**Kick-off: plug-on wireless XLR transmitter**

Small bands and houses of worship want in-ear monitoring without a rack unit or a cable to the stage. We need a rechargeable transmitter that plugs straight onto a mixer's male XLR output and sends one mono mix to our 5.8 GHz body-pack receivers.

**Volume and cost.** 50,000 a year, at a factory cost below €25 each, packed.

**Mating connector.** IEC 61076-2-103, three-pole. Our side has a 15.8 mm nose, keyed at 45 degrees, for 2.4 mm pins on an 8.1 mm circle. The mixer's shell has a 16 mm bore, with a latch slot 1.4 to 2 mm in from its rim. It must lock in any such shell.

**Size and mass.** At most 110 mm long, 33 mm wide and 32 mm deep, since neighbouring outputs stay in use. At most 100 g.

**Handling.** Plugs on with 30 N or less and releases with 15 N or less, using one hand. Plugged in, it survives a 100 N straight tug and a 50 N sideways knock at its far end.

**Controls.** On/off, two input levels and six channels. The chosen channel must be readable on a dark stage.

**Audio.** No clipping at +20 dBu on the line setting or +10 dBu on the aux setting.

**Radio.** 25 m line of sight, with no more than 25 mW EIRP.

**Power.** 5 hours on a charge. Charges from any standard USB-C plug.

**Environment.** Indoor, dry use at 0 to 40 °C.

**Our means.** We do final assembly, soldering, test and light machining ourselves. Regular suppliers cover circuit boards, sheet metal, turning and milling, plastic and rubber moulding, metal casting, extrusion, springs, plating, painting, printing and die-cut materials. Catalogue electronics and fasteners come through distributors.

Please bring a layout with the main alternatives weighed, and a verdict on every figure above.

The designer's answer:

Two loads shape the structure. A 100 N tug pulls the latch against the mixer's shell, and passes through the whole unit to the hand. A 50 N knock at the far end bends the nose where the mixer's rim holds it, about 80 mm away, with 4 N·m. The rest is a packing problem: cell, board, controls and a 5.8 GHz antenna behind a connector.

**A metal head and a plastic body**

An all-metal housing would be tough, but it screens the antenna and weighs too much. The body's skin is roughly 100 mm round and 40 mm long. At only 1 mm thick that is 4 cm³, or 26 g of zinc, against 6 g for a 1.4 mm ABS wall. Starting from about 90 g, the unit would pass 100 g. So metal stays where the connector needs strength and grounding, and ABS does the rest.

The head is zinc. Machining the nose shell from brass would start with a 30 x 28 x 32 mm block of about 230 g, most of which becomes swarf. At 50,000 a year and €25, die casting wins. The thinnest nose wall, under the ground spring, is about 0.75 mm. Beside the hook's window the section modulus is about 90 mm³, so the knock gives 50 x 80 / 90 = 44 MPa. Tripled at the window's corners that is about 130 MPa, still below zinc's yield of roughly 200 MPa.

I split the head into a nose shell and a collar. The latch and socket insert can then enter the nose from behind, and the collar's deck closes it with four M1.6 screws.

**A hook that a tug pulls tighter**

Friction alone won't hold 100 N; I estimate about 12 N from contacts and ground fingers. A rocking lever carries the hook. Its pivot could lie between hook and button, but then a press would raise the hook, and a tug would turn it out of the slot. The load lies 3.3 mm outside the pivot, so 100 N gives 330 N·mm, against 2.7 N x 20 mm = 54 N·mm from the return spring. I put the pivot ahead of the hook instead. The same moment now turns the hook outward, until the lever rests on the inside of the nose.

That rest lies 14.4 mm from the pivot and takes about 23 N. Just behind the hook the lever is 3.2 x 1.8 mm, and bends under 23 x 5.7 = 131 N·mm. That gives 76 MPa, against roughly 200 MPa for cast zinc at yield.

The button sits 20 mm from the pivot. A 9 degree swing presses it about 3.2 mm and sinks the hook 0.3 mm below the mating bore. The spring rate is about 0.97 N/mm, so its force rises from 2.7 to 5.8 N.

Shells differ by 0.6 mm from rim to slot. A hollow silicone ring folds under the rim and takes up that range. Twelve spring fingers round the nose, about 16.3 mm across the edges of their crests, flatten in the 16 mm bore; they ground the shells together and stop rattle. The three contacts are flat forks stamped from 0.8 mm bronze, cheaper than turned and slotted sockets. Pin 1 makes 0.8 mm early.

**Cell, board and antenna in line**

A 14 x 50 mm cylindrical cell holds similar energy. The depth limit allows it, but it is 15 mm longer than a pouch and takes the unit to 113 mm. A pouch of 11 x 22 x 35 mm with 860 mAh fits. Beside a 22 mm board it would need over 44 mm of width, so it lies flat behind the board, with foam between.

A printed antenna on that board would sit about 4 mm from the cell's foil. I use a sleeve dipole in a plastic cover at the far end, 34 mm from the nearest zinc. Its brass sleeve is 10 mm long and its wire 10.5 mm. PTFE in the sleeve shortens the quarter wave from 12.9 to about 8.9 mm, and the bore is 8.6 mm deep. The cover is painted to match the head, with no metal in the paint. A tinned steel shield covers the radio parts on the board.

**One face for all the settings**

A small display would show the channel, but it costs more than six LEDs. One button steps through the channels, and one of six fields round it glows. A black baffle keeps most of each light in its own field, and a single smoked ring fills all the windows. Two stock slide switches with 2 mm travel set level and power; one tactile switch serves the button. Caps and button are flanged behind a snap-in panel, so they can't fall out.

**What the processes ask**

Nose shell, collar, lever and release button are hot-chamber zinc castings, with draft, threads tapped afterwards and nickel plating. Body, panel, caps, channel button, baffle and antenna cover are moulded ABS. The body is drawn off one core, with slides for the port and screw holes. Number ring and status windows are polycarbonate; the socket insert is glass-filled PBT. Contacts, ground spring and shield are stamped, the antenna sleeve is turned, and the rubber ring is compression moulded. Foam is die-cut. Cell, switches, coaxial cable, PTFE tubing, latch spring wire and screws are standard goods.

**Order of assembly**

Press the leaded contacts into the insert. Screw the button to the lever, lay both in the nose, press in the insert and slide in the spring. Screw on the collar, then fit ground spring and rubber ring. Solder and test the board with its antenna. Tape the cell into the body, lower the board and shift it 1.7 mm so that the USB socket enters its port. Solder the leads of cell and head to the board, add the head, and drive the back and board screws. Fit baffle, caps, button, ring and panel, then the side screws. The antenna cover goes on last, with two screws.

**Against the brief**

- Size: met, 98.3 x 30 x 28.5 mm over the release button.
- Mass: I carry 90 g; to be confirmed on a scale.
- Connector: met on nose (15.8 mm), pin circle (8.1 mm) and key (45 degrees). Locking across the range of shells is to be tested.
- Plug-on force: to be tested. I estimate 20 N, but dry metal may take it past 30 N; the ground fingers must then be made softer.
- Release: met at the button, 5.8 N from the spring at full press, with no tug on the unit. The pull that follows, about 12 N by the friction estimate above, is to be tested one-handed.
- 100 N tug: to be tested. The latch has margin. Four screws join body and collar, and the wall is 0.8 mm thick under the heads of the back pair. Shared equally, each of that pair bears 25 / (1.6 x 0.8) = 20 MPa on the ABS; if only the back pair carries, it is 39 MPa, near yield, so the body's wall must be made thicker there before release.
- 50 N knock: the nose is sound; the screw loads where the body meets collar and antenna cover have to be worked out, and both joints tested.
- Controls: met for the two switches and six channels; the numerals aren't in the model yet, and legibility on a dark stage is to be tested.
- Clipping: to be tested. I estimate full scale just above +22 and +12 dBu.
- Range and EIRP: to be tested.
- 5 hours: not shown. It allows 860 / 5 = 172 mA, and the radio chip and its firmware aren't settled.
- USB-C: met on size. The socket's mouth lies 0.4 mm below the skin, with a 12.5 x 6.6 mm flat for the plug's grip. Charging isn't shown: the circuit must have 5.1 kΩ from each CC pin to ground, and be tried on several chargers.
- 0 to 40 °C: to be tested. Nothing is sealed, which suits dry use only.
- Cost: not costed; parts, labour and packing have to be priced against €25. Cast zinc, stamped contacts, stock switches and LEDs serve it.

Some weak spots stay open. The unit must be off to charge, and I estimate 2.9 hours for that; we have to ask users whether this will do. Signal-to-noise is about 94 dB by estimate, set by the converter. The socket leads pass the collar's deck without bushes, and could chafe through; bushes or rounded hole edges must be added. The insert's mould shuts at only 0.8 degrees along the lever's channel, so flash there needs watching.

design.py (build123d, millimetres) builds the pieces and their assembly, and ends with product, the parts list, where each made piece names the folder of its shop programs. Its other words: bodies: what moves as one, the first standing still; joins: how the copies of a body hold; joints: a tree, each at 0 in the pose drawn; holds_by: the pair that keeps a setting, or hand, or load; stops: copies that meet at the end of a range; springs: their two ends; cables: drawn only; order: each copy with the way it comes from, and how far; show: about six seconds of the product at work; stands: false if it is held, hung or bolted down; in_place: wound, tied or threaded where it sits; yearly: how many are made in a year; spec: the ratings, loads, sizes and flows of such a product. Part 1 of 2:

FILE: design.py
"""Plug-on 5.8 GHz XLR transmitter. It is drawn upright, antenna down, with the controls toward -y."""
from functools import cache
from math import cos, pi, radians, sin, tan

from build123d import *

# Housing pieces share one origin, at the antenna's tip. A "front" size is a distance from the axis toward -y.

# Skin of body and collar
BAND_Z, BODY_Z, SEAM_Z, NECK_Z, TOP_Z = 21.3, 24.7, 78.5, 83.5, 98.3
HALF_W, TAPER, BELLY = 15, 0.011, 0.00026  # half width at the seam, and how it falls away below
HALF_D, DEPTH_DRAFT = 14, 1
FULL = 4.5  # exponent of the rounded-square section
WALL, FLOOR, GAP, FIT, DRAFT = 1.4, 1.2, 0.1, 0.05, 0.8
GATE_ROOM_W, GATE_ROOM = 4, 0.5  # room for the stub of a gate
ARCH_X, ARCH_Z, ARCH_TOP = 13, 63.6, 65.1  # the collar's lower edge across the front
SIDE_SEAM = [(-11.5, ARCH_Z), (-3, 66.3), (15, 72.2)]  # and along the sides

# Nose: female face to IEC 61076-2-103
NOSE_D, KEY_ANGLE, KEY_R, KEY_PROUD = 15.8, 45, 1.1, 0.5
PIN_CIRCLE, PIN_ANGLES = 8.1, (180, 0, 90)  # pins 1, 2 and 3
GROOVE_R, GROOVE_TOP = 7.4, 88.7
LAND_X, LAND_R, LAND_H = 3, 7.6, 1.5
WINDOW_W, WINDOW_TOP, WINDOW_LOW, WINDOW_R = 3.8, 93.8, 86.4, 0.6
SHOULDER = [(79.3, HALF_W, HALF_D, FULL), (80.5, 13.6, 12.9, 3.6), (81.6, 11.9, 11.5, 2.8), (82.5, 10.5, 10.4, 2.25), (NECK_Z, 9.7, 9.7, 2)]
CEILING_Z, LIP, LIP_H = 82, 1.6, 1
SHOULDER_ROOM = [(77, 12.5, 11.5, FULL), (79, 12.2, 11.2, 4.2), (80.6, 10.4, 10, 3), (CEILING_Z, 8.2, 8.2, 2)]
BORE_R, BORE_FLAT, LUG_FRONT, LUG_Z = 6.45, 5.8, 3.9, 97.3
TONGUE = (8.2, 66.4, 5.4)  # half width at the seam, lowest point and corner radius of the scoop's rim
SCOOP_LEAN, TONGUE_BACK, BARREL_R, BARREL_WALL = 9, 7, 10.7, 1.2
SCOOP = [(15, 8.5, 65.3, 5.8), (12.9, 7.5, 68.1, 4.6), (11.2, 7, 68.5, 4.4), (7.5, 6.6, 69.6, 4)]  # front, then as TONGUE

# Latch
LEVER_W, HOOK_W, KNEE, CREST = 3.2, 3, (-7, 92.6), (-9, 88.3)
CATCH_Z = 87.8
PIVOT, TRUNNION_D, TRUNNION_L = (0, -4.9, 96.4), 1.6, 5.2
LEVER_STOP_Y, CRANK_Z, TAIL_FRONT, TAIL_T, TAIL_W, TAIL_Z, TAIL_FOOT = -6, 81.4, 7.95, 1.2, 6, 78.8, 72
LATCH_SWING = 9  # sinks the hook 0.3 below a mating bore of 16
RELEASE_Z, RELEASE_W, RELEASE_H, RELEASE_FULL, RELEASE_KEYSTONE, RELEASE_FRONT = 76.3, 10.5, 9.5, 3.5, 0.07, 14.5
RELEASE_GAP, RELEASE_DROP = 0.3, 0.8  # the opening is longer below, for the button's swing
SPRING_D, SPRING_WIRE, SPRING_COILS, SPRING_L, SPRING_FREE = 4.4, 0.45, 6, 8.2, 11
SEAT_Y = TAIL_T - TAIL_FRONT + SPRING_L

# Insert and contacts
SOCKET_D, SOCKET_LEAD_IN, POCKET_DRAFT = 2.6, 0.4, 0.55  # for pins of 2.38
CONTACT_ZS = (86.6, 85.8, 85.8)  # the contacts' shoulders: pin 1, the ground, makes first
CONTACT_T, TINE_L, TINE_ROOT, TINE_TIP, BASE_HALF, BASE_L, TAG_W, TAG_L, TAG_HOLE = 0.8, 10.5, 2.3, 2.1, 2.8, 3.6, 2.4, 4, 0.8
TINE_INSIDE = [(1.4, TINE_L, 0.1), (1.02, 9.2, 1.5), (1.35, 7.5, 1.5), (1.35, 0, 0.8)]  # with radii; a pin spreads each tine by 0.14, with 2.7 N
TOOTH, TOOTH_L = 0.15, 1.5  # each bites 0.1 into the insert
POST_HALF, POST_CHEEK, POST_BACK, RIB_ANGLES, RIB_R, RIB_L = 3.3, 0.7, 3.2, (-30, 45, 135, 210), 0.5, 4
LEAD_HOLES, LEAD_HOLE_D = [(-5.7, 1.7), (5.7, 1.7), (0, 5.5)], 4.4  # in the deck, for the leads of pins 1, 2 and 3

# Ground spring and rubber ring
FINGERS, FINGER_PITCH, FINGER_W, FINGER_SLOT = 12, 26, 2.7, (0.9, 85.7, 88.1)
BAND_T, BAND_R, BAND_H = 0.08, 0.8, 0.7
FINGER_PATH = [(7.44, 83.6), (7.44, 84.5), (8.05, 86.9), (7.49, 88.55)]  # a mating bore of 16 flattens each crest by 0.15
RING_D, RING_STEP_D, RING_STEP_Z, RING_TOP = 19.5, 18, 85.4, 86.7
RING_BORE, RING_WALL = 15.1, 0.6  # hollow and of 40 Shore A, so that the mating rim folds it down by 1.4 with about 3 N

# Collar's inside and screws
DECK_Z, DECK_T, SKIRT_L, SKIRT_FRONT_L, SKIRT = 71.6, 1.2, 4, 1.5, 2.8
DECK_SCREWS = [(x, y) for x in (-9.7, 9.7) for y in (-7.2, 7.2)]
SCREW_D, SCREW_L, TAP_DRILL, TAP_DEPTH, DRILL_DEPTH, CLEAR_D, BOSS_D = 1.6, 4, 1.25, 4, 4.6, 1.9, 3.8
BOARD_SCREW_X, BOARD_SCREW_Z, LEG_X, LEG_T, SCREW_LAND = 8.6, 60, 6.7, 3.1, 2
BACK_SCREW_X, BACK_SCREW_Z, TAB_Y, SIDE_SCREW_Z, SIDE_PAD_X, SIDE_PAD_W = 5, 68, 7.9, 62.4, 12.6, 4.6
BODY_SCREW_L, THIN_HEAD_D, THIN_HEAD_H = 5, 4, 0.5

# Control panel
DIAL_Z, PANEL_R, PANEL_LEAN, PANEL_FLARE, PANEL_RIM = 43.1, 9.3, 0.035, 0.0072, 0.6
PANEL_BACK, PANEL_DEPTH, FLAT_X, FLAT_TOP = 11.9, 10, 8.6, 63
BARB_ZS, BARB_L, BARB, LEDGE_X = (47.5, 54), 3, 0.5, 6.3
SLIDER_X, SLIDER_Z, SLIDER_TRAVEL, OPENING = 4.65, 57.1, 2, (6.7, 6.8, 1.3)  # travel of a stock switch, with 0.3 to spare at each end
SLIDER_PAD, SLIDER_RIB = (6.1, 4.2, 1.1), (4.9, 1.6)
CAP_PLAY, BUTTON_PLAY = 0.3, 0.5  # behind the panel
CRUSH, CRUSH_R, CRUSH_L = 0.1, 0.25, 1.4  # ribs that grip a switch's lever or stem
BUTTON_D, BUTTON_HOLE_D, DISH_D, BUTTON_FRONT = 8, 8.5, 10.4, 14
FIELDS, FIELD_R0, FIELD_R1, FIELD_ANGLE, NUMERAL_D = 6, 5.95, 7.9, 50, 2.8
RING_R0, RING_R1, RING_T, FIN_T, FIN_KEY, BAFFLE_CLEAR = 5.3, 8.2, 1.4, 1, 0.4, 2
LEAD_RELIEF = (5.9, 0.8)  # under the baffle's fins, for the switch's leads

# Charging port, for a USB-C socket of 8.94 x 3.26
PORT_Z, PORT_FRONT, PORT, PORT_MOUTH, USB_X = 30.6, 6.65, (3.7, 9.4, 0.6), (4.3, 10, 1.7), 13.3
PLUG_FLAT, PLUG_GAP = (6.6, 12.5, 1.5), 0.4  # lets the largest plug go fully home

# Antenna cover
BAND_HALF_W, BAND_HALF_D, COVER_WALL = 12.7, 12.2, 1.2
COVER_UPPER = [(9.5, 7.95, 6.9, 2.4), (16, 8.5, 7.35, 2.4), (BAND_Z, 8.8, 7.6, 2.4)]
TIP_R, TIP_L, TIP_DRAFT, TIP_CROWN, TIP_CORNER = 6.6, 14, 3.7, 1.6, 4
COVER_ROOM = [(12, 4.6, 4.3, 2.2), (13.6, 6.8, 5.8, 2.3), (23, 7.7, 6.5, 2.4)]
STEP_X, STEP_Z, STEP_DIP = 6.2, 12.1, 10.3
STATUS_X, STATUS_Z, STATUS = 6.55, 22.85, (2, 1.9, 0.55)
COVER_SCREW_Y, COVER_SCREW_D, COVER_SCREW_L, COVER_HEAD, COVER_PILOT = 9.5, 1.7, 5, (3.2, 1.4), 1.35
COVER_SEAT_Z, COVER_BOSS_D, SPIGOT_L, SPIGOT_T, SPIGOT_X, SPRUE_Y = 22.7, 3.6, 1, 0.9, 8, 1.2
GUIDE_Z, GUIDE_W, GUIDE_T, BOARD_STOP_X = 16.5, 4.8, 0.9, -8.75

# Electrics
BOARD_BACK, BOARD_T = 4, 1
BOARD_FRONT = BOARD_BACK + BOARD_T
SIDE_SCREW_Y = LEG_T / 2 - BOARD_BACK
BOARD_OUTLINE = [(-8.5, 22.6), (-4.6, 22.6), (-4.6, 25.8), (4.6, 25.8), (4.6, 22.6), (8.5, 22.6), (8.5, 24.9), (11.9, 24.9), (11.9, 63.2),
                 (6.5, 63.2), (6.5, 69.5), (-6.5, 69.5), (-6.5, 63.2), (-10.7, 63.2), (-10.7, 57), (-10, 54), (-10, 26.2), (-8.5, 26.2)]
BOARD_SHIFT = 1.7  # sideways, so that the USB socket enters its port
SWITCH_PITCH, SWITCH_HOLE, WIRE_HOLE, WIRE_PAD_Z, LEAD_D, CELL_LEAD_Y = 2.5, 0.9, 0.7, 68, 0.8, 1.6
AUDIO_PADS, CELL_PADS = (-5, -3, -1), (5, 3, 1)  # x of XLR pins 1, 2, 3, and of the cell's plus, minus and thermistor
SHIELD_W, SHIELD_L, SHIELD_H, SHIELD_T, SHIELD_R, SHIELD_Z, SHIELD_NOTCH = 11, 15, 2, 0.2, 0.2, 40.5, (4.2, 5.8, 0.6)
COAX_D, COAX_PTFE, COAX_CORE, COAX_TOP, ELEMENT_L, FEED_Z = 1.2, 0.94, 0.3, 29.5, 10.5, 13.7
SLEEVE_D, SLEEVE_L, SLEEVE_BORE, SLEEVE_HOLE, SLEEVE_BORE_L, FILLER_D = 4, 10, 2.9, 1.25, 8.6, 3  # filled with PTFE, the bore is a quarter wave at 5.8 GHz
CELL_T, CELL_W, CELL_L, CELL_HEAD, CELL_R, CELL_Z = 11, 22, 31, 4, 2.5, 29.9
REST_X, REST_Y = 9, 3.2  # the step in the floor under the cell
TAPE, PAD, END_PAD, FOAM_R = (14, 30, 1), (21, 34, 1), (17, 7, 1), 1
SWITCH, SWITCH_LEVER = (8.5, 3.7, 3.5), (1.5, 1.5, 3)
TACT_W, TACT_BODY, TACT_H, TACT_STEM, TACT_HEAD, TACT_TRAVEL = 6, 3.5, 7.3, 3.5, 2.4, 0.25
BUTTON_FLANGE_Z = PANEL_BACK - BUTTON_PLAY - BOARD_FRONT - TACT_H

UP = (Align.CENTER, Align.CENTER, Align.MIN)


# ---------------------------------------------------------------- shared shapes
def slope(degrees):
    return tan(radians(degrees))


def half_sizes(z, wall=0):
    drop = SEAM_Z - z
    return HALF_W - TAPER * drop - BELLY * drop**2 - wall, HALF_D - slope(DEPTH_DRAFT) * drop - wall


def skin_front(x, z, wall=0):
    a, b = half_sizes(z, wall)
    return b * (1 - abs(x / a) ** FULL) ** (1 / FULL)


def section(z, a, b, n, keystone=0, count=40):
    """A rounded square at height z: n = 2 is an ellipse."""
    turns = [2 * pi * k / count for k in range(count)]
    reach = [(abs(sin(t)) ** n + abs(cos(t)) ** n) ** (-1 / n) for t in turns]
    points = [(a * r * sin(t) * (1 + keystone * r * cos(t)), b * r * cos(t), z) for r, t in zip(reach, turns)]
    return Wire([Edge.make_spline(points, periodic=True, parameters=list(range(count + 1)))])


def lofted(rows, ruled=False):
    return Solid.make_loft([section(*row) for row in rows], ruled)


@cache
def skin(wall=0, low=BODY_Z, high=SEAM_Z - GAP):
    return lofted([(z, *half_sizes(z, wall), FULL) for z in (low + (high - low) * k / 3 for k in range(4))])


def block(x0, x1, y0, y1, z0, z1, draft=0):
    """A box from z0 to z1, up or down, that narrows toward z1 by its draft."""
    with BuildPart() as box:
        with BuildSketch(Plane.XY.offset(z0)), Locations(((x0 + x1) / 2, (y0 + y1) / 2)):
            Rectangle(abs(x1 - x0), abs(y1 - y0))
        extrude(amount=z1 - z0, taper=draft)
    return box.part


def prism(outline, back, front=30):
    """An outline, as seen from the front, drawn out along -y."""
    with BuildPart() as body:
        with BuildSketch(Plane.XZ.offset(back)):
            add(outline)
        extrude(amount=front - back, dir=(0, -1, 0))
    return body.part


def strip(path, thickness, radius):
    """The edge view of a bent strip about its middle line."""
    with BuildSketch() as edge:
        with BuildLine():
            FilletPolyline(*path, radius=radius + thickness / 2)
        trace(line_width=thickness)
    return edge.sketch


def drill_point(diameter):
    return diameter / 2 / slope(59)


def drilled(diameter, depth):
    with BuildPart() as hole:
        Cylinder(diameter / 2, depth, align=UP)
        with Locations((0, 0, depth)):
            Cone(diameter / 2, 0, drill_point(diameter), align=UP)
    return hole.part


def tapped_hole():
    with BuildPart() as hole:
        Cylinder(SCREW_D / 2, TAP_DEPTH, align=UP)
        add(drilled(TAP_DRILL, DRILL_DEPTH))
    return hole.part


def u_outline(half, low, radius, top=88):
    side = lambda z: half + slope(SCOOP_LEAN) * (z - SEAM_Z)
    with BuildSketch() as u:
        Polygon((-side(low), low), (side(low), low), (side(top), top), (-side(top), top), align=None)
        fillet(u.vertices().group_by(Axis.Y)[0], radius)
    return u.sketch


def release_form(height, grow, draft, drop=0):
    """The release button's outline, wider at its top, drawn out along z; drop lengthens it downward."""
    rows = [(z, RELEASE_W / 2 + grow - z * slope(draft), (RELEASE_H + drop) / 2 + grow - z * slope(draft), RELEASE_FULL, RELEASE_KEYSTONE) for z in (0, height)]
    return lofted(rows).moved(Pos(0, -drop / 2))


def panel_edge(z):
    return PANEL_R + PANEL_LEAN * (z - DIAL_Z) + PANEL_FLARE * (z - DIAL_Z) ** 2


def panel_outline(grow=0):
    with BuildSketch() as shield:
        with BuildLine():
            points = [(panel_edge(z) + grow, z) for z in (DIAL_Z, 55, 67)]
            ThreePointArc(*points)
            mirror(about=Plane.YZ)
            ThreePointArc((-PANEL_R - grow, DIAL_Z), (0, DIAL_Z - PANEL_R - grow), points[0])
            Line(points[-1], (-points[-1][0], points[-1][1]))
        make_face()
    return shield.sketch


def below_arch(lift=0):
    with BuildSketch() as arch:
        with BuildLine():
            ThreePointArc((-ARCH_X, ARCH_Z), (0, ARCH_TOP), (ARCH_X, ARCH_Z))
            Polyline((ARCH_X, ARCH_Z), (25, ARCH_Z - 3), (25, 5), (-25, 5), (-25, ARCH_Z - 3), (-ARCH_X, ARCH_Z))
        make_face()
    return prism(arch.sketch, 0, 25).moved(Pos(0, 0, lift))


@cache
def below_seam(lift=0, arch_lift=None):
    """All that lies under the collar's lower edge."""
    with BuildPart() as lower:
        with BuildSketch(Plane.YZ.shift_origin((0, 0, lift))):
            with BuildLine():
                ThreePointArc(*SIDE_SEAM)
                Polyline(SIDE_SEAM[-1], (30, SIDE_SEAM[-1][1]), (30, 0), (-30, 0), (-30, ARCH_Z - 6), SIDE_SEAM[0])
            make_face()
        extrude(amount=30, both=True)
        add(below_arch(arch_lift or lift))
    return lower.part


def bore(less=0, low=CEILING_Z, high=TOP_Z):
    """The nose's bore, whose flat keys the insert and stops the lever."""
    with BuildPart() as hole:
        for z in (low, high):
            grow = slope(DRAFT) * (TOP_Z - z) - less
            with BuildSketch(Plane.XY.offset(z)):
                Circle(BORE_R + grow)
        loft()
        split(bisect_by=Plane((0, less - BORE_FLAT, TOP_Z), z_dir=(0, 1, -slope(DRAFT))))
    return hole.part


def field_outlines(grow=0):
    """Two wings for each channel, either side of the place for its numeral."""
    reach = 2 * FIELD_R1 * slope(FIELD_ANGLE / 2)
    with BuildSketch() as field:
        Circle(FIELD_R1 + grow)
        Circle(FIELD_R0 - grow, mode=Mode.SUBTRACT)
        Polygon((0, -2 * grow), (reach + grow, 2 * FIELD_R1), (-reach - grow, 2 * FIELD_R1), align=None, mode=Mode.INTERSECT)
        with Locations((0, (FIELD_R0 + FIELD_R1) / 2)):
            Circle(NUMERAL_D / 2 - grow, mode=Mode.SUBTRACT)
        fillet(field.vertices(), 0.15 + grow)
    with BuildSketch() as fields, Locations((0, DIAL_Z)), PolarLocations(0, FIELDS):
        add(field.sketch)
    return fields.sketch


def facing(x, front, z, turn=0):
    """A place whose z points at the user and whose y points up."""
    return Location((x, -front, z), (90, 0, turn))


# ---------------------------------------------------------------- plug
def barrel(wall=0):
    """The floor of the scoop, which carries the neck on downward."""
    return Solid.make_cone(BARREL_R - wall + 1, BARREL_R - wall - 0.1, 20, Plane((0, 0, 64), x_dir=(0, 1, 0), z_dir=(0, 0, 1)))


def tongue_room():
    with BuildPart() as room:
        add(prism(u_outline(*TONGUE), TONGUE_BACK))
        split(bisect_by=Plane((0, -TONGUE_BACK, CEILING_Z), z_dir=(0, -1, slope(2))))
        add(barrel(BARREL_WALL), mode=Mode.SUBTRACT)
    return room.part


def bosses(top):
    foot = DECK_Z + DECK_T
    return [Solid.make_cone(BOSS_D / 2, BOSS_D / 2 + (top - foot) * slope(1), top - foot, Plane((x, y, foot), x_dir=(x, y, 0), z_dir=(0, 0, 1))) for x, y in DECK_SCREWS]


@cache
def nose_casting():
    rim_z = SHOULDER[0][0]
    with BuildPart() as scoop:
        loft([Plane.XZ.offset(front) * u_outline(*u) for front, *u in SCOOP], ruled=True)
        add(barrel(), mode=Mode.SUBTRACT)
    with BuildPart() as tongue:
        add(skin(0, 65, SEAM_Z))
        add(tongue_room(), mode=Mode.INTERSECT)
    with BuildPart() as key, Locations((0, 0, NECK_Z)), PolarLocations(NOSE_D / 2 + KEY_PROUD - KEY_R, 1, KEY_ANGLE - 90):
        Cylinder(KEY_R, TOP_Z - NECK_Z - GAP, align=UP)
        chamfer(key.edges().group_by(Axis.Z)[-1], 0.6)
    with BuildPart() as tube:
        with BuildSketch(Plane.XY.offset(NECK_Z)):
            Circle(NOSE_D / 2)
        extrude(amount=TOP_Z - NECK_Z)
        fillet(tube.edges().group_by(Axis.Z)[-1], 0.5)
        add(key.part)
        with BuildSketch(Plane.XY.offset(NECK_Z)):  # groove for the ground spring
            Circle(NOSE_D)
            Circle(GROOVE_R, mode=Mode.SUBTRACT)
        extrude(amount=GROOVE_TOP - NECK_Z, mode=Mode.SUBTRACT)
        with BuildSketch(Plane.XY.offset(NECK_Z)):  # a land between the spring's ends keeps it from turning
            Circle(LAND_R)
            Rectangle(2 * LAND_X, NOSE_D, align=(Align.CENTER, Align.MAX), mode=Mode.INTERSECT)
        extrude(amount=LAND_H)
    with BuildPart() as room:
        add(lofted(SHOULDER_ROOM))
        add([tongue_room(), *bosses(CEILING_Z + 1)], mode=Mode.SUBTRACT)
    with BuildPart() as nose:
        add(lofted(SHOULDER))
        extrude(Face(section(*SHOULDER[0])), rim_z - SEAM_Z, dir=(0, 0, -1))
        extrude(Face(section(SEAM_Z, *half_sizes(SEAM_Z, LIP), FULL)), LIP_H, dir=(0, 0, -1))
        add(room.part, mode=Mode.SUBTRACT)
        add([tongue.part, tube.part, *bosses(SEAM_Z)])
        add(bore(0, CEILING_Z - 1), mode=Mode.SUBTRACT)
        add(block(-1.5, 1.5, 0, BORE_R + GAP + GATE_ROOM, CEILING_Z - 0.2, CEILING_Z + 0.8, 2), mode=Mode.SUBTRACT)  # clears the insert's gate
        with BuildSketch(Plane.XY.offset(LUG_Z)):  # lug over the lever's pivot
            Circle(BORE_R + 0.5)
            with Locations((0, -LUG_FRONT)):
                Rectangle(NOSE_D, NOSE_D, align=(Align.CENTER, Align.MIN), mode=Mode.SUBTRACT)
        extrude(amount=TOP_Z - LUG_Z)
        add(scoop.part, mode=Mode.SUBTRACT)
        add(nose_openings(), mode=Mode.SUBTRACT)
        fillet(nose.edges().filter_by_position(Axis.Z, GROOVE_TOP - FIT, GROOVE_TOP + FIT).sort_by(Axis.Y)[:2], WINDOW_R)
    return nose.part


def nose_openings():
    with BuildPart() as openings:
        with BuildSketch(Plane.XZ.offset(5)), Locations((0, (WINDOW_TOP + WINDOW_LOW) / 2)):
            RectangleRounded(WINDOW_W, WINDOW_TOP - WINDOW_LOW, WINDOW_R)
        extrude(amount=4, taper=-1)
        with Locations(facing(0, TONGUE_BACK - 0.5, RELEASE_Z)):
            add(release_form(7, RELEASE_GAP, -1, RELEASE_DROP))
    return openings.part


def make_nose_shell():
    with BuildPart() as nose:
        add(nose_casting())
        with Locations(*[(x, y, DECK_Z + DECK_T) for x, y in DECK_SCREWS]):
            add(tapped_hole(), mode=Mode.SUBTRACT)
    return nose.part


def lever_channel():
    with BuildPart() as channel:
        for z, play, floor in ((CEILING_Z, 0.3, 0.9), (LUG_Z, 0.15, 3.3)):
            with BuildSketch(Plane.XY.offset(z)), Locations((0, -floor)):
                Rectangle(LEVER_W + 2 * play, BORE_R, align=(Align.CENTER, Align.MAX))
        loft()
    return channel.part


def round_pins(zs=(0, 0, 0)):
    return [Rot(0, 0, angle) * Pos(PIN_CIRCLE / 2, 0, z) for angle, z in zip(PIN_ANGLES, zs)]

def contact_pocket(shoulder):
    """A bore for the pin, with a groove each side for the fork; the grooves step out to a seat for its base."""
    mouth, depth = SOCKET_D / 2, LUG_Z - DECK_Z
    groove = CONTACT_T / 2 + 0.02
    seat = groove + (LUG_Z - shoulder) * slope(POCKET_DRAFT)
    with BuildPart() as pocket:
        with BuildSketch(Plane.XZ):
            Polygon((0, DECK_Z), (mouth + depth * slope(POCKET_DRAFT), DECK_Z), (mouth, LUG_Z), (mouth, TOP_Z - SOCKET_LEAD_IN), (mouth + SOCKET_LEAD_IN, TOP_Z), (0, TOP_Z), align=None)
        revolve()
        add(block(-groove, groove, -TINE_ROOT - GAP, TINE_ROOT + GAP, LUG_Z, shoulder, -POCKET_DRAFT))
        add(block(-seat, seat, -BASE_HALF - FIT, BASE_HALF + FIT, shoulder, CEILING_Z))
    return pocket.part


def make_socket_insert():
    foot, spring = DECK_Z + DECK_T, SPRING_D / 2 + GAP
    rib = BORE_R + (TOP_Z - CEILING_Z) * slope(DRAFT) + CRUSH - RIB_R
    with BuildPart() as insert:
        add(bore(GAP))
        add(block(-8, 8, -8, GAP - LUG_FRONT, LUG_Z, TOP_Z), mode=Mode.SUBTRACT)
        with Locations(*[Rot(0, 0, angle) * Pos(rib, 0, CEILING_Z) for angle in RIB_ANGLES]):  # ribs that grip in the nose's bore
            Cone(RIB_R, RIB_R - RIB_L * slope(2), RIB_L, align=UP)
        add(block(-POST_HALF, POST_HALF, SEAT_Y - POST_CHEEK, POST_BACK, CEILING_Z, foot, POCKET_DRAFT))  # post: it stands on the deck and seats the latch spring
        add(block(-spring - GAP, spring + GAP, -1, SEAT_Y + FIT, foot, RELEASE_Z + spring, DRAFT), mode=Mode.SUBTRACT)
        add([lever_channel(), block(-1.2, 1.2, -4, 0.2, CEILING_Z, LUG_Z - 0.5, DRAFT)], mode=Mode.SUBTRACT)
        add(block(-TRUNNION_L / 2 - 0.2, TRUNNION_L / 2 + 0.2, -8, PIVOT[1] + TRUNNION_D / 2 + GAP, PIVOT[2] - TRUNNION_D / 2 - GAP, TOP_Z), mode=Mode.SUBTRACT)
        add([place * contact_pocket(z) for place, z in zip(round_pins(), CONTACT_ZS)], mode=Mode.SUBTRACT)
    return insert.part


def contact_outline():
    """Corners and their radii: a solder tag, a base with two teeth a side, and two tines."""
    teeth = [(BASE_HALF + out, 0.4 - BASE_L + k * TOOTH_L + rise, 0.05) for k in (0, 1) for out, rise in ((0, 0), (TOOTH, 0), (TOOTH, 0.3), (0, 1))]
    side = [(TAG_W / 2, -BASE_L - TAG_L, 0.8), (TAG_W / 2, -BASE_L, 0.4), (BASE_HALF, -BASE_L, 0.2), *teeth,
            (BASE_HALF, 0, 0.1), (TINE_ROOT, 0, 0.1), (TINE_TIP, TINE_L, 0.3), *TINE_INSIDE]
    return side + [(-x, y, radius) for x, y, radius in side[::-1]]


def make_socket_contact():
    """A flat fork; its origin lies between its shoulders."""
    corners = contact_outline()
    with BuildPart() as contact:
        with BuildSketch():
            with BuildLine():
                FilletPolyline(*[corner[:2] for corner in corners], radius=[corner[2] for corner in corners], close=True)
            make_face()
            with Locations((0, TAG_W / 2 - BASE_L - TAG_L)):
                Circle(TAG_HOLE / 2, mode=Mode.SUBTRACT)
        extrude(amount=CONTACT_T / 2, both=True)
    return contact.part


def make_latch_lever():
    """The catch is square to the pull and lies outside the pivot, so a pull draws the hook further in."""
    front, back, tail_back = PIVOT[1] - TRUNNION_D / 2, PIVOT[1] + TRUNNION_D / 2, TAIL_T - TAIL_FRONT
    with BuildPart() as lever:
        with BuildSketch(Plane.YZ):
            with BuildLine():
                FilletPolyline((front, PIVOT[2]), (front, WINDOW_TOP - 0.2), KNEE, CREST, (CREST[0], CATCH_Z), (LEVER_STOP_Y + GAP, CATCH_Z - GAP), (LEVER_STOP_Y, CRANK_Z + 0.3),
                               (-TAIL_FRONT, TAIL_Z + 0.8), (-TAIL_FRONT, TAIL_Z), radius=(0.5, 0.5, 1, 0.2, 0.4, 0.4, 0.4))
                Polyline((-TAIL_FRONT, TAIL_Z), (tail_back, TAIL_Z), (back, CRANK_Z), (back, PIVOT[2]), (front, PIVOT[2]))
            make_face()
        extrude(amount=LEVER_W / 2, both=True)
        for side in (-1, 1):  # draft on the hook's flanks
            split(bisect_by=Plane((side * HOOK_W / 2, CREST[0], 0), z_dir=(-side, (LEVER_W - HOOK_W) / 2 / (front - CREST[0]), 0)))
        with Locations(PIVOT):
            Cylinder(TRUNNION_D / 2, TRUNNION_L, rotation=(0, 90, 0))
        add(block(-TAIL_W / 2, TAIL_W / 2, -TAIL_FRONT, tail_back, TAIL_FOOT, TAIL_Z))
        with Locations(facing(0, TAIL_FRONT, RELEASE_Z)):
            Hole(CLEAR_D / 2, TAIL_T)
    return lever.part


@cache
def release_casting():
    height = RELEASE_FRONT - TAIL_FRONT
    with BuildPart() as pockets:  # they leave a cross rib through the boss
        add(release_form(height - 1.4, -0.9, 2))
        add(block(-7, 7, -0.75, 0.75, height, 0, 2), mode=Mode.SUBTRACT)
        Cone(BOSS_D / 2 - 0.2, BOSS_D / 2, height, align=UP, mode=Mode.SUBTRACT)
    with BuildPart() as button:
        add(release_form(height, 0.1, 1))
        fillet(button.edges().group_by(Axis.Z)[-1], 1)
        add(pockets.part, mode=Mode.SUBTRACT)
        with GridLocations(TAIL_W + 1.5, 0, 2, 1):  # lugs either side of the lever's tail
            Box(1.2, 1, 0.8, align=(Align.CENTER, Align.CENTER, Align.MAX))
    return button.part


def make_release_button():
    with BuildPart() as button:
        add(release_casting())
        add(tapped_hole(), mode=Mode.SUBTRACT)
    return button.part


def make_latch_spring():
    """The room that the coils take up, as fitted."""
    with BuildPart() as spring:
        Cylinder(SPRING_D / 2, SPRING_L, align=UP)
        Hole(SPRING_D / 2 - SPRING_WIRE)
    return spring.part


def make_ground_spring():
    radius, low = FINGER_PATH[0]
    span = FINGERS * FINGER_PITCH
    corner = radius / cos(radians(FINGER_PITCH / 2))
    corners = [Vector(corner, 0).rotate(Axis.Z, 90 - span / 2 + k * FINGER_PITCH) for k in range(FINGERS + 1)]
    for end, inner in ((0, 1), (-1, -2)):  # the band ends flush with its outer fingers
        middle = (corners[end] + corners[inner]) / 2
        corners[end] = middle + (corners[end] - middle).normalized() * FINGER_W / 2
    with BuildPart() as finger:
        with BuildSketch(Plane.XZ):
            add(strip([(radius, low + BAND_H), *FINGER_PATH[1:]], BAND_T, BAND_R))
        extrude(amount=FINGER_W / 2, both=True)
        width, z0, z1 = FINGER_SLOT
        with BuildSketch(Plane.YZ), Locations((0, (z0 + z1) / 2)):
            SlotOverall(z1 - z0, width, rotation=90)
        extrude(amount=NOSE_D, mode=Mode.SUBTRACT)
    with BuildPart() as spring:
        with BuildSketch(Plane.XY.offset(low)):
            add(strip(corners, BAND_T, BAND_R))
        extrude(amount=BAND_H, dir=(0, 0, 1))
        with PolarLocations(0, FINGERS, 90 - (span - FINGER_PITCH) / 2, span):
            add(finger.part)
    return spring.part


def make_rubber_ring():
    step, top = RING_STEP_Z - NECK_Z, RING_TOP - NECK_Z
    grip, outer, lip = RING_BORE / 2, RING_D / 2, RING_STEP_D / 2
    with BuildPart() as ring:
        with BuildSketch(Plane.XZ):
            with BuildLine():
                FilletPolyline((grip, 0), (outer, 0), (outer, step), (lip, step), (lip, top), (lip - RING_WALL, top), (lip - RING_WALL, step - 0.2), (outer - RING_WALL, step - RING_WALL),
                               (outer - RING_WALL, RING_WALL), (grip, RING_WALL), radius=(0.1, 0.1, 0.35, 0.1, 0.35, 0.1, 0.3, 0.3, 0.3, 0.1), close=True)
            make_face()
        revolve()
    return ring.part


# ---------------------------------------------------------------- housing
def lever_stop_y():
    """Where the lever's tail meets the deck."""
    return PIVOT[1] + (Vector(0, TAIL_T - TAIL_FRONT, TAIL_FOOT) - PIVOT).rotate(Axis.X, LATCH_SWING).Y


def collar_notch():
    half, low, radius = TONGUE
    return prism(u_outline(half + GAP, low - GAP, radius + GAP), TONGUE_BACK - 0.5)


def board_screws():
    return [facing(x, BOARD_FRONT, BOARD_SCREW_Z) for x in (-BOARD_SCREW_X, BOARD_SCREW_X)]


def back_screws(wall=THIN_HEAD_H + GAP):
    return [Location((x, skin_front(x, BACK_SCREW_Z, wall), BACK_SCREW_Z), (-90, 0, 0)) for x in (-BACK_SCREW_X, BACK_SCREW_X)]


def side_screws(x=half_sizes(SIDE_SCREW_Z, THIN_HEAD_H + GAP)[0]):
    return [Location((side * x, SIDE_SCREW_Y, SIDE_SCREW_Z), (0, side * 90, 0)) for side in (-1, 1)]


def side_pads(grow=0, reach=0):
    """They thicken the body's wall under the side screws, and key into notches of the collar's skirt."""
    foot = BODY_Z + FLOOR
    flare = (SIDE_SCREW_Z - foot) * slope(DRAFT) + grow
    half = SIDE_PAD_W / 2 + flare
    return [block(side * (SIDE_PAD_X - flare - reach), side * 18, SIDE_SCREW_Y - half, SIDE_SCREW_Y + half, foot, DECK_Z, DRAFT) for side in (-1, 1)]


@cache
def collar_casting():
    deck_top = DECK_Z + DECK_T
    leg_lean = (DECK_Z - SIDE_SCREW_Z) * slope(DRAFT)
    with BuildPart() as skirt:
        add(skin(WALL + FIT, 58.5, deck_top))
        add([below_seam(-SKIRT_L, -SKIRT_FRONT_L), *side_pads(GAP, 1)], mode=Mode.SUBTRACT)
    with BuildPart() as tab:  # it takes the back screws, and its flat end stops the cell
        add(block(-BACK_SCREW_X - SCREW_LAND - GAP, BACK_SCREW_X + SCREW_LAND + GAP, TAB_Y, 15, DECK_Z, BACK_SCREW_Z - SCREW_LAND, DRAFT))
        add(skin(WALL + FIT, 58.5, deck_top), mode=Mode.INTERSECT)
    with BuildPart() as collar:
        add(skin(0, 58))
        add(below_seam(), mode=Mode.SUBTRACT)
        add(skirt.part)
        add(lofted([(58, *half_sizes(DECK_Z, SKIRT - 0.25), FULL), (DECK_Z, *half_sizes(DECK_Z, SKIRT), FULL)]), mode=Mode.SUBTRACT)
        add(tab.part)
        for side in (-1, 1):  # legs for the board and the side screws
            add(block(side * LEG_X, side * (SIDE_PAD_X + leg_lean), -BOARD_BACK - leg_lean, LEG_T - BOARD_BACK + leg_lean, DECK_Z, BOARD_SCREW_Z - SCREW_LAND, DRAFT))
        add(lofted([(deck_top, *half_sizes(SEAM_Z, LIP), FULL), (SEAM_Z, *half_sizes(SEAM_Z, LIP - 2 * GAP), FULL)]), mode=Mode.SUBTRACT)
        add(block(-1.5, 1.5, -1.5, SEAT_Y - POST_CHEEK - 0.4, deck_top, RELEASE_Z - SPRING_D / 2 - 2 * GAP, 2))  # keeps the latch spring up in its seat
        add(collar_notch(), mode=Mode.SUBTRACT)
        add(block(-6.3, 6.3, -TONGUE_BACK, lever_stop_y(), DECK_Z - 1, SEAM_Z), mode=Mode.SUBTRACT)
        for places, diameter in ((DECK_SCREWS, CLEAR_D), (LEAD_HOLES, LEAD_HOLE_D)):
            with Locations(*[(x, y, DECK_Z) for x, y in places]):
                Cylinder(diameter / 2, DECK_T, align=UP, mode=Mode.SUBTRACT)
    return collar.part


def make_collar():
    with BuildPart() as collar:
        add(collar_casting())
        with Locations(*board_screws(), *back_screws()):
            Hole(SCREW_D / 2, 6)
        with Locations(*side_screws(SIDE_PAD_X + FIT)), Locations(Rot(180, 0, 0)):
            add(tapped_hole(), mode=Mode.SUBTRACT)
    return collar.part


def port_cutter():
    with BuildPart() as port:
        for x, size in ((10.5, PORT), (USB_X, PORT), (USB_X + PLUG_GAP, PORT_MOUTH)):
            with BuildSketch(Plane.YZ.offset(x)), Locations((-PORT_FRONT, PORT_Z)):
                RectangleRounded(*size)
        loft(ruled=True)
        with BuildSketch(Plane.YZ.offset(USB_X + PLUG_GAP)), Locations((-PORT_FRONT, PORT_Z)):
            RectangleRounded(*PLUG_FLAT)
        extrude(amount=3)
    return port.part


def screw_seat():
    """A flat-bottomed seat for a thin head."""
    with BuildPart() as seat:
        Cylinder(THIN_HEAD_D / 2 + GAP, 1.5, align=UP)
        Cylinder(CLEAR_D / 2, 4)
    return seat.part


def panel_opening():
    return prism(panel_outline(GAP), PANEL_DEPTH)


def cover_screws(z):
    return [Pos(0, side * COVER_SCREW_Y, z) for side in (-1, 1)]


def band_room(less=0, low=BAND_Z + COVER_WALL):
    """The inside of the cover's band, which the body's spigot enters."""
    floor = BAND_Z + COVER_WALL
    foot, rim = Vector(BAND_HALF_W - 1, BAND_HALF_D - 1, floor), Vector(*half_sizes(BODY_Z, 1.3), BODY_Z)
    start = foot + (rim - foot) * ((low - floor) / (BODY_Z - floor))
    return lofted([(row.Z, row.X - less, row.Y - less, FULL) for row in (start, rim)])


def cell_rest(wall=0):
    """A flat step in the body's floor; with a wall, the hollow under it."""
    return block(wall - REST_X, REST_X - wall, REST_Y + wall, 12.3 - wall, BODY_Z, CELL_Z - END_PAD[2] - wall, DRAFT)


def make_body():
    floor, low, boss_top = BODY_Z + FLOOR, BODY_Z - SPIGOT_L, CELL_Z - END_PAD[2]
    with BuildPart() as room:
        add(skin(WALL, floor, 74))
        add([*side_pads(), cell_rest(), block(-COVER_BOSS_D / 2, COVER_BOSS_D / 2, -15, COVER_BOSS_D / 2 - COVER_SCREW_Y, floor, boss_top, DRAFT)], mode=Mode.SUBTRACT)
    with BuildPart() as spigot:  # round the four corners
        add(band_room(GAP, low))
        add(lofted([(z, *half_sizes(BODY_Z, 1.3 + SPIGOT_T + 0.4), FULL) for z in (low, BODY_Z)]), mode=Mode.SUBTRACT)
        add([block(-SPIGOT_X, SPIGOT_X, -15, 15, low, BODY_Z), block(-15, 15, -6.5, -2.7, low, BODY_Z)], mode=Mode.SUBTRACT)
    with BuildPart() as body:
        add(skin(0, BODY_Z, 73))
        add([room.part, cell_rest(FLOOR)], mode=Mode.SUBTRACT)
        add(below_seam(-GAP), mode=Mode.INTERSECT)
        add(panel_opening(), mode=Mode.SUBTRACT)
        for side in (-1, 1):  # ledges behind the panel
            add(block(side * LEDGE_X - 0.6, side * LEDGE_X + 0.6, -PANEL_BACK - 0.14, 1.4 - PANEL_BACK, floor, DIAL_Z - 6.2, DRAFT))
        add(spigot.part)
        for place, top in zip([*cover_screws(low), Pos(0, SPRUE_Y, low)], (BODY_Z, boss_top - FLOOR, BODY_Z)):  # bosses for the cover's screws, and the sprue's pad
            with Locations(place):
                Cone(COVER_BOSS_D / 2, COVER_BOSS_D / 2 + (top - low) * slope(DRAFT), top - low, align=UP)
        with Locations(*cover_screws(low)):
            Cylinder(COVER_PILOT / 2, COVER_SEAT_Z + COVER_SCREW_L + 0.5 - low, align=UP, mode=Mode.SUBTRACT)
        with BuildSketch(Plane.XY.offset(BODY_Z)):  # slots for the board's tongue and the antenna
            with Locations((0.8, -BOARD_BACK)):
                Rectangle(22.4, 2.2, align=(Align.CENTER, Align.MAX))
            with Locations((8, -BOARD_BACK)):  # clear of the USB socket's legs
                Rectangle(8, 2)
            with Locations((-BOARD_SHIFT / 2, COAX_D / 2 - BOARD_BACK)):
                RectangleRounded(SLEEVE_D + BOARD_SHIFT + 0.8, SLEEVE_D + 0.8, 1)
        extrude(amount=FLOOR, mode=Mode.SUBTRACT)
        add(block(-GATE_ROOM_W / 2, GATE_ROOM_W / 2, 11.5, 15, BODY_Z, BODY_Z + GATE_ROOM, DRAFT), mode=Mode.SUBTRACT)  # over the cover's gate
        add(port_cutter(), mode=Mode.SUBTRACT)
        with Locations(*back_screws(), *side_screws()):
            add(screw_seat(), mode=Mode.SUBTRACT)
    return body.part


def panel_barbs():
    with BuildPart() as barbs:
        for middle in BARB_ZS:
            for z in (middle - BARB_L / 2, middle + BARB_L / 2):
                x = panel_edge(z) - FIT
                root, tip = (-skin_front(at, z, WALL + FIT) for at in (x, x + BARB + FIT))
                with BuildSketch(Plane.XY.offset(z)):
                    Polygon((x - 1, root - 1), (x, root - 0.5), (x, root), (x + BARB + FIT, tip), (x + BARB + FIT, tip + 0.3), (x, tip + 1.4), (x - 0.9, tip + 1.4), align=None)
            loft()
        mirror(about=Plane.YZ)
    return barbs.part


def make_control_panel():
    width, height, radius = OPENING
    with BuildPart() as room:
        add(skin(WALL, 30, 71))
        add(block(-FLAT_X, FLAT_X, -20, 0, 20, FLAT_TOP), mode=Mode.SUBTRACT)
        add(block(-FLAT_X, FLAT_X, -PANEL_BACK, 0, 20, FLAT_TOP))
    with BuildPart() as panel:
        add(skin(0, BODY_Z, 70))
        add(prism(panel_outline(), PANEL_DEPTH), mode=Mode.INTERSECT)
        add(below_arch(-GAP), mode=Mode.INTERSECT)
        face = panel.faces().sort_by(Axis.Y)[0]
        fillet([edge for edge in face.edges() if edge.center().Z < ARCH_Z - 1], PANEL_RIM)
        add(room.part, mode=Mode.SUBTRACT)
        add(panel_barbs())
        add(block(-GATE_ROOM_W / 2, GATE_ROOM_W / 2, -skin_front(0, ARCH_TOP, WALL / 2), -PANEL_DEPTH, ARCH_TOP - GAP - GATE_ROOM, ARCH_TOP), mode=Mode.SUBTRACT)  # sinks the gate
        for x in (-SLIDER_X, SLIDER_X):  # slider openings with eased rims
            face = skin_front(x, SLIDER_Z)
            for front, grow in ((PANEL_BACK - 0.5, 0), (face - 0.4, 0), (face + 0.4, 0.6)):
                with BuildSketch(Plane.XZ.offset(front)), Locations((x, SLIDER_Z)):
                    RectangleRounded(width + 2 * grow, height + 2 * grow, radius + grow)
            loft(ruled=True, mode=Mode.SUBTRACT)
        with Locations(facing(0, skin_front(0, DIAL_Z) + GAP, DIAL_Z)):
            CounterSinkHole(BUTTON_HOLE_D / 2, DISH_D / 2 + 0.2, 3, 128)
        add(prism(field_outlines(GAP), PANEL_BACK - 0.5), mode=Mode.SUBTRACT)
    return panel.part


def status_pockets():
    with BuildPart() as pockets:
        with BuildSketch(Plane.XZ.offset(10.6)), Locations((-STATUS_X, STATUS_Z), (STATUS_X, STATUS_Z)):
            RectangleRounded(*STATUS)
        extrude(amount=5)
    return pockets.part


def cover_tip(wall=0):
    rim = (TIP_R - wall - slope(TIP_DRAFT) * (TIP_L - TIP_CROWN), TIP_CROWN + 0.8 * wall)
    with BuildPart() as tip:
        with BuildSketch(Plane.XZ) as profile:
            with BuildLine():
                TangentArc((0, wall), rim, tangent=(1, 0))
                Polyline(rim, (TIP_R - wall, TIP_L), (0, TIP_L), (0, wall))
            make_face()
            fillet(profile.vertices().sort_by(Axis.Y)[1], TIP_CORNER - wall)
        revolve()
    return tip.part

def make_antenna_cover():
    floor = BAND_Z + COVER_WALL
    top = half_sizes(BODY_Z)
    with BuildPart() as band:
        add(lofted([(BAND_Z, BAND_HALF_W, BAND_HALF_D, FULL), (BODY_Z, *top, FULL)]))
        fillet(band.edges().group_by(Axis.Z)[0], 0.6)
    with BuildPart() as sleeve:
        add(lofted(COVER_UPPER))
        with BuildSketch(Plane.XZ):  # its lower edge dips across the front and the back
            with BuildLine():
                Spline((0, STEP_DIP), (STEP_X - 1.6, STEP_Z - 0.7), (STEP_X + 0.5, STEP_Z), (9, STEP_Z - 0.4), tangents=((1, 0), (1, -0.2)))
                Polyline((9, STEP_Z - 0.4), (9, 5), (0, 5))
                mirror(about=Plane.YZ)
            make_face()
        extrude(amount=10, both=True, mode=Mode.SUBTRACT)
    with BuildPart() as guide:  # steadies the antenna's sleeve in a fall
        for width, taper, mode in ((GUIDE_W + 2 * GUIDE_T, -0.55, Mode.ADD), (GUIDE_W, 0.55, Mode.SUBTRACT)):
            with BuildSketch(Plane.XY.offset(GUIDE_Z)), Locations((0, COAX_D / 2 - BOARD_BACK - 3)):
                SlotCenterToCenter(6, width, rotation=90)
            extrude(amount=-GUIDE_Z, taper=taper, mode=mode)
    with BuildPart() as room:
        add([cover_tip(COVER_WALL), lofted(COVER_ROOM, ruled=True)])
        add(guide.part, mode=Mode.SUBTRACT)
    with BuildPart() as cover:
        add([band.part, sleeve.part, cover_tip()])
        add(room.part, mode=Mode.SUBTRACT)
        add(band_room(), mode=Mode.SUBTRACT)
        for side in (-1, 1):  # seats under the body's bosses
            add(block(-2.8, 2.8, side * (COVER_SCREW_Y - 2.7), side * 11.9, floor, BODY_Z - SPIGOT_L, DRAFT))
        with Locations(*cover_screws(BAND_Z)), Locations(Rot(180, 0, 0)):
            CounterBoreHole(CLEAR_D / 2 + FIT, COVER_HEAD[0] / 2 + 0.15, COVER_SEAT_Z - BAND_Z, 3)
        add(block(BOARD_STOP_X - 1.3, BOARD_STOP_X, -6, -3, floor, BODY_Z - 0.2, DRAFT))  # backs the board against a plug's push
        add(status_pockets(), mode=Mode.SUBTRACT)
    return cover.part


def make_status_window():
    """A light pipe; its head seats on the edge of the cover's floor."""
    width, height, radius = STATUS
    lean = (half_sizes(BODY_Z)[1] - BAND_HALF_D) / (BODY_Z - BAND_Z)
    with BuildPart() as window:
        with BuildSketch():
            RectangleRounded(width - GAP, height - GAP, radius)
        extrude(amount=2.5)
        split(bisect_by=Plane((0, 0, 1.9), z_dir=(0, lean, -1)))
        with BuildSketch(), Locations((0, 0.25)):
            RectangleRounded(width - 0.3, 1.1, 0.3)
        extrude(amount=-4, taper=DRAFT)
    return window.part


# ---------------------------------------------------------------- controls
def ribbed_socket(across, seat):
    """The hollow for a square lever or stem, which flattens a rib on each wall as it goes in."""
    down = (Align.CENTER, Align.CENTER, Align.MAX)
    with BuildPart() as socket, Locations((0, 0, seat)):
        Box(across + 2 * GAP, across + 2 * GAP, 3, align=down)
        with PolarLocations(across / 2 - CRUSH + CRUSH_R, 4):
            Cylinder(CRUSH_R, CRUSH_L, align=down, mode=Mode.SUBTRACT)
    return socket.part


def make_slider_cap():
    """Its origin lies in the flange's face."""
    with BuildPart() as cap:
        with BuildSketch():
            RectangleRounded(OPENING[0] + 0.4, OPENING[1] + SLIDER_TRAVEL + 0.6, 1)
        extrude(amount=-1.1)
        with BuildSketch():
            RectangleRounded(*SLIDER_PAD)
        extrude(amount=1.7)
        fillet(cap.edges().group_by(Axis.Z)[-1], 0.3)
        with BuildSketch(Plane.XY.offset(1.7)):
            SlotOverall(*SLIDER_RIB)
        extrude(amount=0.9, taper=5)
        fillet(cap.edges().group_by(Axis.Z)[-1], 0.45)
        with BuildSketch(Plane.XY.offset(-1.1)):
            RectangleRounded(3.8, 3.8, 0.6)
        extrude(amount=-1.6, taper=1)
        add(ribbed_socket(SWITCH_LEVER[0], BOARD_FRONT + SWITCH[2] + SWITCH_LEVER[2] - PANEL_BACK + CAP_PLAY), mode=Mode.SUBTRACT)
    return cap.part


def make_channel_button():
    """Its origin lies on the switch's stem."""
    top, flange = BUTTON_FRONT - BOARD_FRONT - TACT_H, BUTTON_FLANGE_Z
    with BuildPart() as button:
        with BuildSketch(Plane.XZ) as profile:
            with BuildLine():
                Polyline((0, top), (0, flange - 0.9), (RING_R0 - 0.3, flange - 0.9), (RING_R0 - 0.3, flange), (BUTTON_D / 2, flange), (BUTTON_D / 2 - 0.03, top - 0.6))
                TangentArc((0, top), (BUTTON_D / 2 - 0.03, top - 0.6), tangent=(1, 0))
            make_face()
            fillet(profile.vertices().group_by(Axis.Y)[-2], 0.4)
        revolve()
        split(bisect_by=Plane.YZ.offset(RING_R0 - 0.3 - GATE_ROOM), keep=Keep.BOTTOM)  # a flat for the gate
        add(ribbed_socket(TACT_HEAD, 0), mode=Mode.SUBTRACT)
    return button.part


def make_number_ring():
    with BuildPart() as ring:
        add(prism(field_outlines(), PANEL_BACK))
        add(skin(0, BODY_Z, 70), mode=Mode.INTERSECT)
        with Locations(facing(0, PANEL_BACK - RING_T, DIAL_Z)):
            Cylinder(RING_R1, RING_T, align=UP)
            Cylinder(RING_R0, RING_T, align=UP, mode=Mode.SUBTRACT)
            with PolarLocations(FIELD_R1 - 1, FIELDS):  # grooves for the baffle's fins
                Box(4, FIN_T + GAP, 2 * FIN_KEY, mode=Mode.SUBTRACT)
    return ring.part


def make_light_baffle():
    height = PANEL_BACK - RING_T - BOARD_FRONT - GAP
    with BuildPart() as baffle:
        for outer, z0, z1 in ((RING_R1 + 0.05, 0, height), (RING_R0 + 0.2, BAFFLE_CLEAR, height - 0.9)):
            with BuildSketch(Plane.XY.offset(z0)):
                Circle(outer)
                Circle(outer - 1.05, mode=Mode.SUBTRACT)
            extrude(amount=z1 - z0, taper=DRAFT)
        with PolarLocations(0, FIELDS):
            add(block(RING_R0, RING_R1 - 0.3, -0.55, 0.55, 0, height + FIN_KEY - FIT, DRAFT))
        Cylinder(*LEAD_RELIEF, align=UP, mode=Mode.SUBTRACT)
    return baffle.part


# ---------------------------------------------------------------- electrics
def board_holes():
    """x, y and diameter of the holes for screws, switches and leads."""
    return [(side * BOARD_SCREW_X, BOARD_SCREW_Z, CLEAR_D) for side in (-1, 1)] + [
        (side * SLIDER_X, SLIDER_Z + k * SWITCH_PITCH, SWITCH_HOLE) for side in (-1, 1) for k in (-1, 0, 1)] + [
        (x, WIRE_PAD_Z, WIRE_HOLE) for x in AUDIO_PADS + CELL_PADS]


def board_outline():
    with BuildSketch() as outline:
        Polygon(*BOARD_OUTLINE, align=None)
        fillet(outline.vertices(), 0.6)
    return outline.sketch


def make_circuit_board():
    with BuildPart() as board:
        extrude(board_outline(), BOARD_T, dir=(0, 0, 1))
        for x, y, diameter in board_holes():
            with Locations((x, y)):
                Hole(diameter / 2)
    return board.part


def make_radio_shield():
    """An open box of four flaps, standing on z = 0."""
    bend = SHIELD_R + SHIELD_T
    with BuildPart() as shield:
        for plane, across, along in ((Plane.XZ, SHIELD_W, SHIELD_L), (Plane.YZ, SHIELD_L, SHIELD_W)):
            x, z = (across - SHIELD_T) / 2, SHIELD_H - SHIELD_T / 2
            with BuildSketch(plane):
                add(strip([(-x, 0), (-x, z), (x, z), (x, 0)], SHIELD_T, SHIELD_R))
            extrude(amount=along / 2 - bend, both=True)
        for size in ((SHIELD_NOTCH[0], 2 * SHIELD_L), (2 * SHIELD_W, SHIELD_NOTCH[1])):  # each wall is relieved over the tracks
            Box(*size, SHIELD_NOTCH[2], align=UP, mode=Mode.SUBTRACT)
    return shield.part


def make_antenna_sleeve():
    with BuildPart() as sleeve:
        Cylinder(SLEEVE_D / 2, SLEEVE_L, align=UP)
        Hole(SLEEVE_HOLE / 2)
        with Locations(Location((0, 0, SLEEVE_L), (180, 0, 0))):
            add(drilled(SLEEVE_BORE, SLEEVE_BORE_L), mode=Mode.SUBTRACT)
    return sleeve.part


def make_sleeve_filler():
    """PTFE tubing, which tunes the sleeve's bore and centres its open end on the cable."""
    with BuildPart() as filler:
        Cylinder(FILLER_D / 2, SLEEVE_BORE_L, align=UP)
        Hole(COAX_D / 2)
    return filler.part


def make_antenna_line():
    """The sheath of a semi-rigid coaxial cable, which is stripped off below the origin."""
    with BuildPart() as sheath:
        Cylinder(COAX_D / 2, COAX_TOP - FEED_Z, align=UP)
        Hole(COAX_PTFE / 2)
    return sheath.part


def make_antenna_insulation():
    with BuildPart() as insulation:
        with Locations((0, 0, -ELEMENT_L)):
            Cylinder(COAX_PTFE / 2, ELEMENT_L + COAX_TOP - FEED_Z + 0.4, align=UP)
        Hole(COAX_CORE / 2)
    return insulation.part


def make_antenna_core():
    """Its lower end radiates; its upper end is cranked down to the pad."""
    top, drop = COAX_TOP - FEED_Z, (COAX_CORE - COAX_D) / 2
    with BuildPart() as core:
        with BuildLine(Plane.YZ):
            FilletPolyline((0, -ELEMENT_L), (0, top + 0.7), (drop, top + 1.3), (drop, top + 2.1), radius=0.4)
        with BuildSketch(Plane.XY.offset(-ELEMENT_L)):
            Circle(COAX_CORE / 2)
        sweep()
    return core.part


def foam_sheet(width, length, thickness):
    with BuildPart() as sheet:
        with BuildSketch():
            RectangleRounded(width, length, FOAM_R)
        extrude(amount=thickness)
    return sheet.part


def make_foam_tape():
    return foam_sheet(*TAPE)


def make_cell_pad():
    """It keeps switch pins, screws and the collar's legs off the pouch."""
    return foam_sheet(*PAD)


def make_end_pad():
    """One cushions each end of the cell."""
    return foam_sheet(*END_PAD)


def make_cell():
    with BuildPart() as cell:
        for z, width, length in ((0, CELL_W, CELL_L), (CELL_L, CELL_W - 2, CELL_HEAD)):  # the pouch, and its protection board under tape
            with BuildSketch(Plane.XY.offset(z)):
                RectangleRounded(width, CELL_T, CELL_R)
            extrude(amount=length)
    return cell.part


def make_slide_switch_body():
    length, width, height = SWITCH
    with BuildPart() as body:
        Box(length - 0.4, width - 0.4, height, align=UP)
        with Locations((0, 0, 0.8)):
            Box(length, width, height - 0.8, align=UP)
        with Locations((0, 0, height)):
            Box(SWITCH_LEVER[0] + SLIDER_TRAVEL + 0.2, SWITCH_LEVER[1] + 0.2, 2, mode=Mode.SUBTRACT)
        with Locations((0, 0, -1.2)), GridLocations(SWITCH_PITCH, 0, 3, 1):
            Box(0.6, 0.4, 4)
    return body.part


def make_slide_switch_lever():
    with BuildPart() as lever, Locations((-SLIDER_TRAVEL / 2, 0, SWITCH[2] - 0.95)):
        Box(*SWITCH_LEVER[:2], SWITCH_LEVER[2] + 0.95, align=UP)
    return lever.part


def make_tact_switch_body():
    with BuildPart() as body:
        Box(TACT_W, TACT_W, TACT_BODY, align=UP)
        with GridLocations(7.5, 4.5, 2, 2):
            Box(1.5, 0.7, 0.3, align=UP)
        with Locations((0, 0, TACT_BODY)):
            Cylinder(TACT_STEM / 2 + 0.1, 2.1, mode=Mode.SUBTRACT)
    return body.part


def make_tact_switch_stem():
    with BuildPart() as stem, Locations((0, 0, TACT_BODY - 0.8)):
        Cylinder(TACT_STEM / 2, 1.6, align=UP)
        Box(TACT_HEAD, TACT_HEAD, TACT_H - TACT_BODY + 0.8, align=UP)
    return stem.part


def make_screw(diameter=SCREW_D, length=SCREW_L, head=(2 * SCREW_D, 1.3)):
    with BuildPart() as screw:
        Cylinder(diameter / 2, length, align=(Align.CENTER, Align.CENTER, Align.MAX))
        Cylinder(head[0] / 2, head[1], align=UP)
        fillet(screw.edges().group_by(Axis.Z)[-1], 0.45 * head[1])
        with Locations((0, 0, head[1])), PolarLocations(0, 2, 0, 180):  # cross recess
            Box(1.5, 0.35, 1.2, mode=Mode.SUBTRACT)
    return screw.part


if __name__ == "__main__":
    HERE = Location()
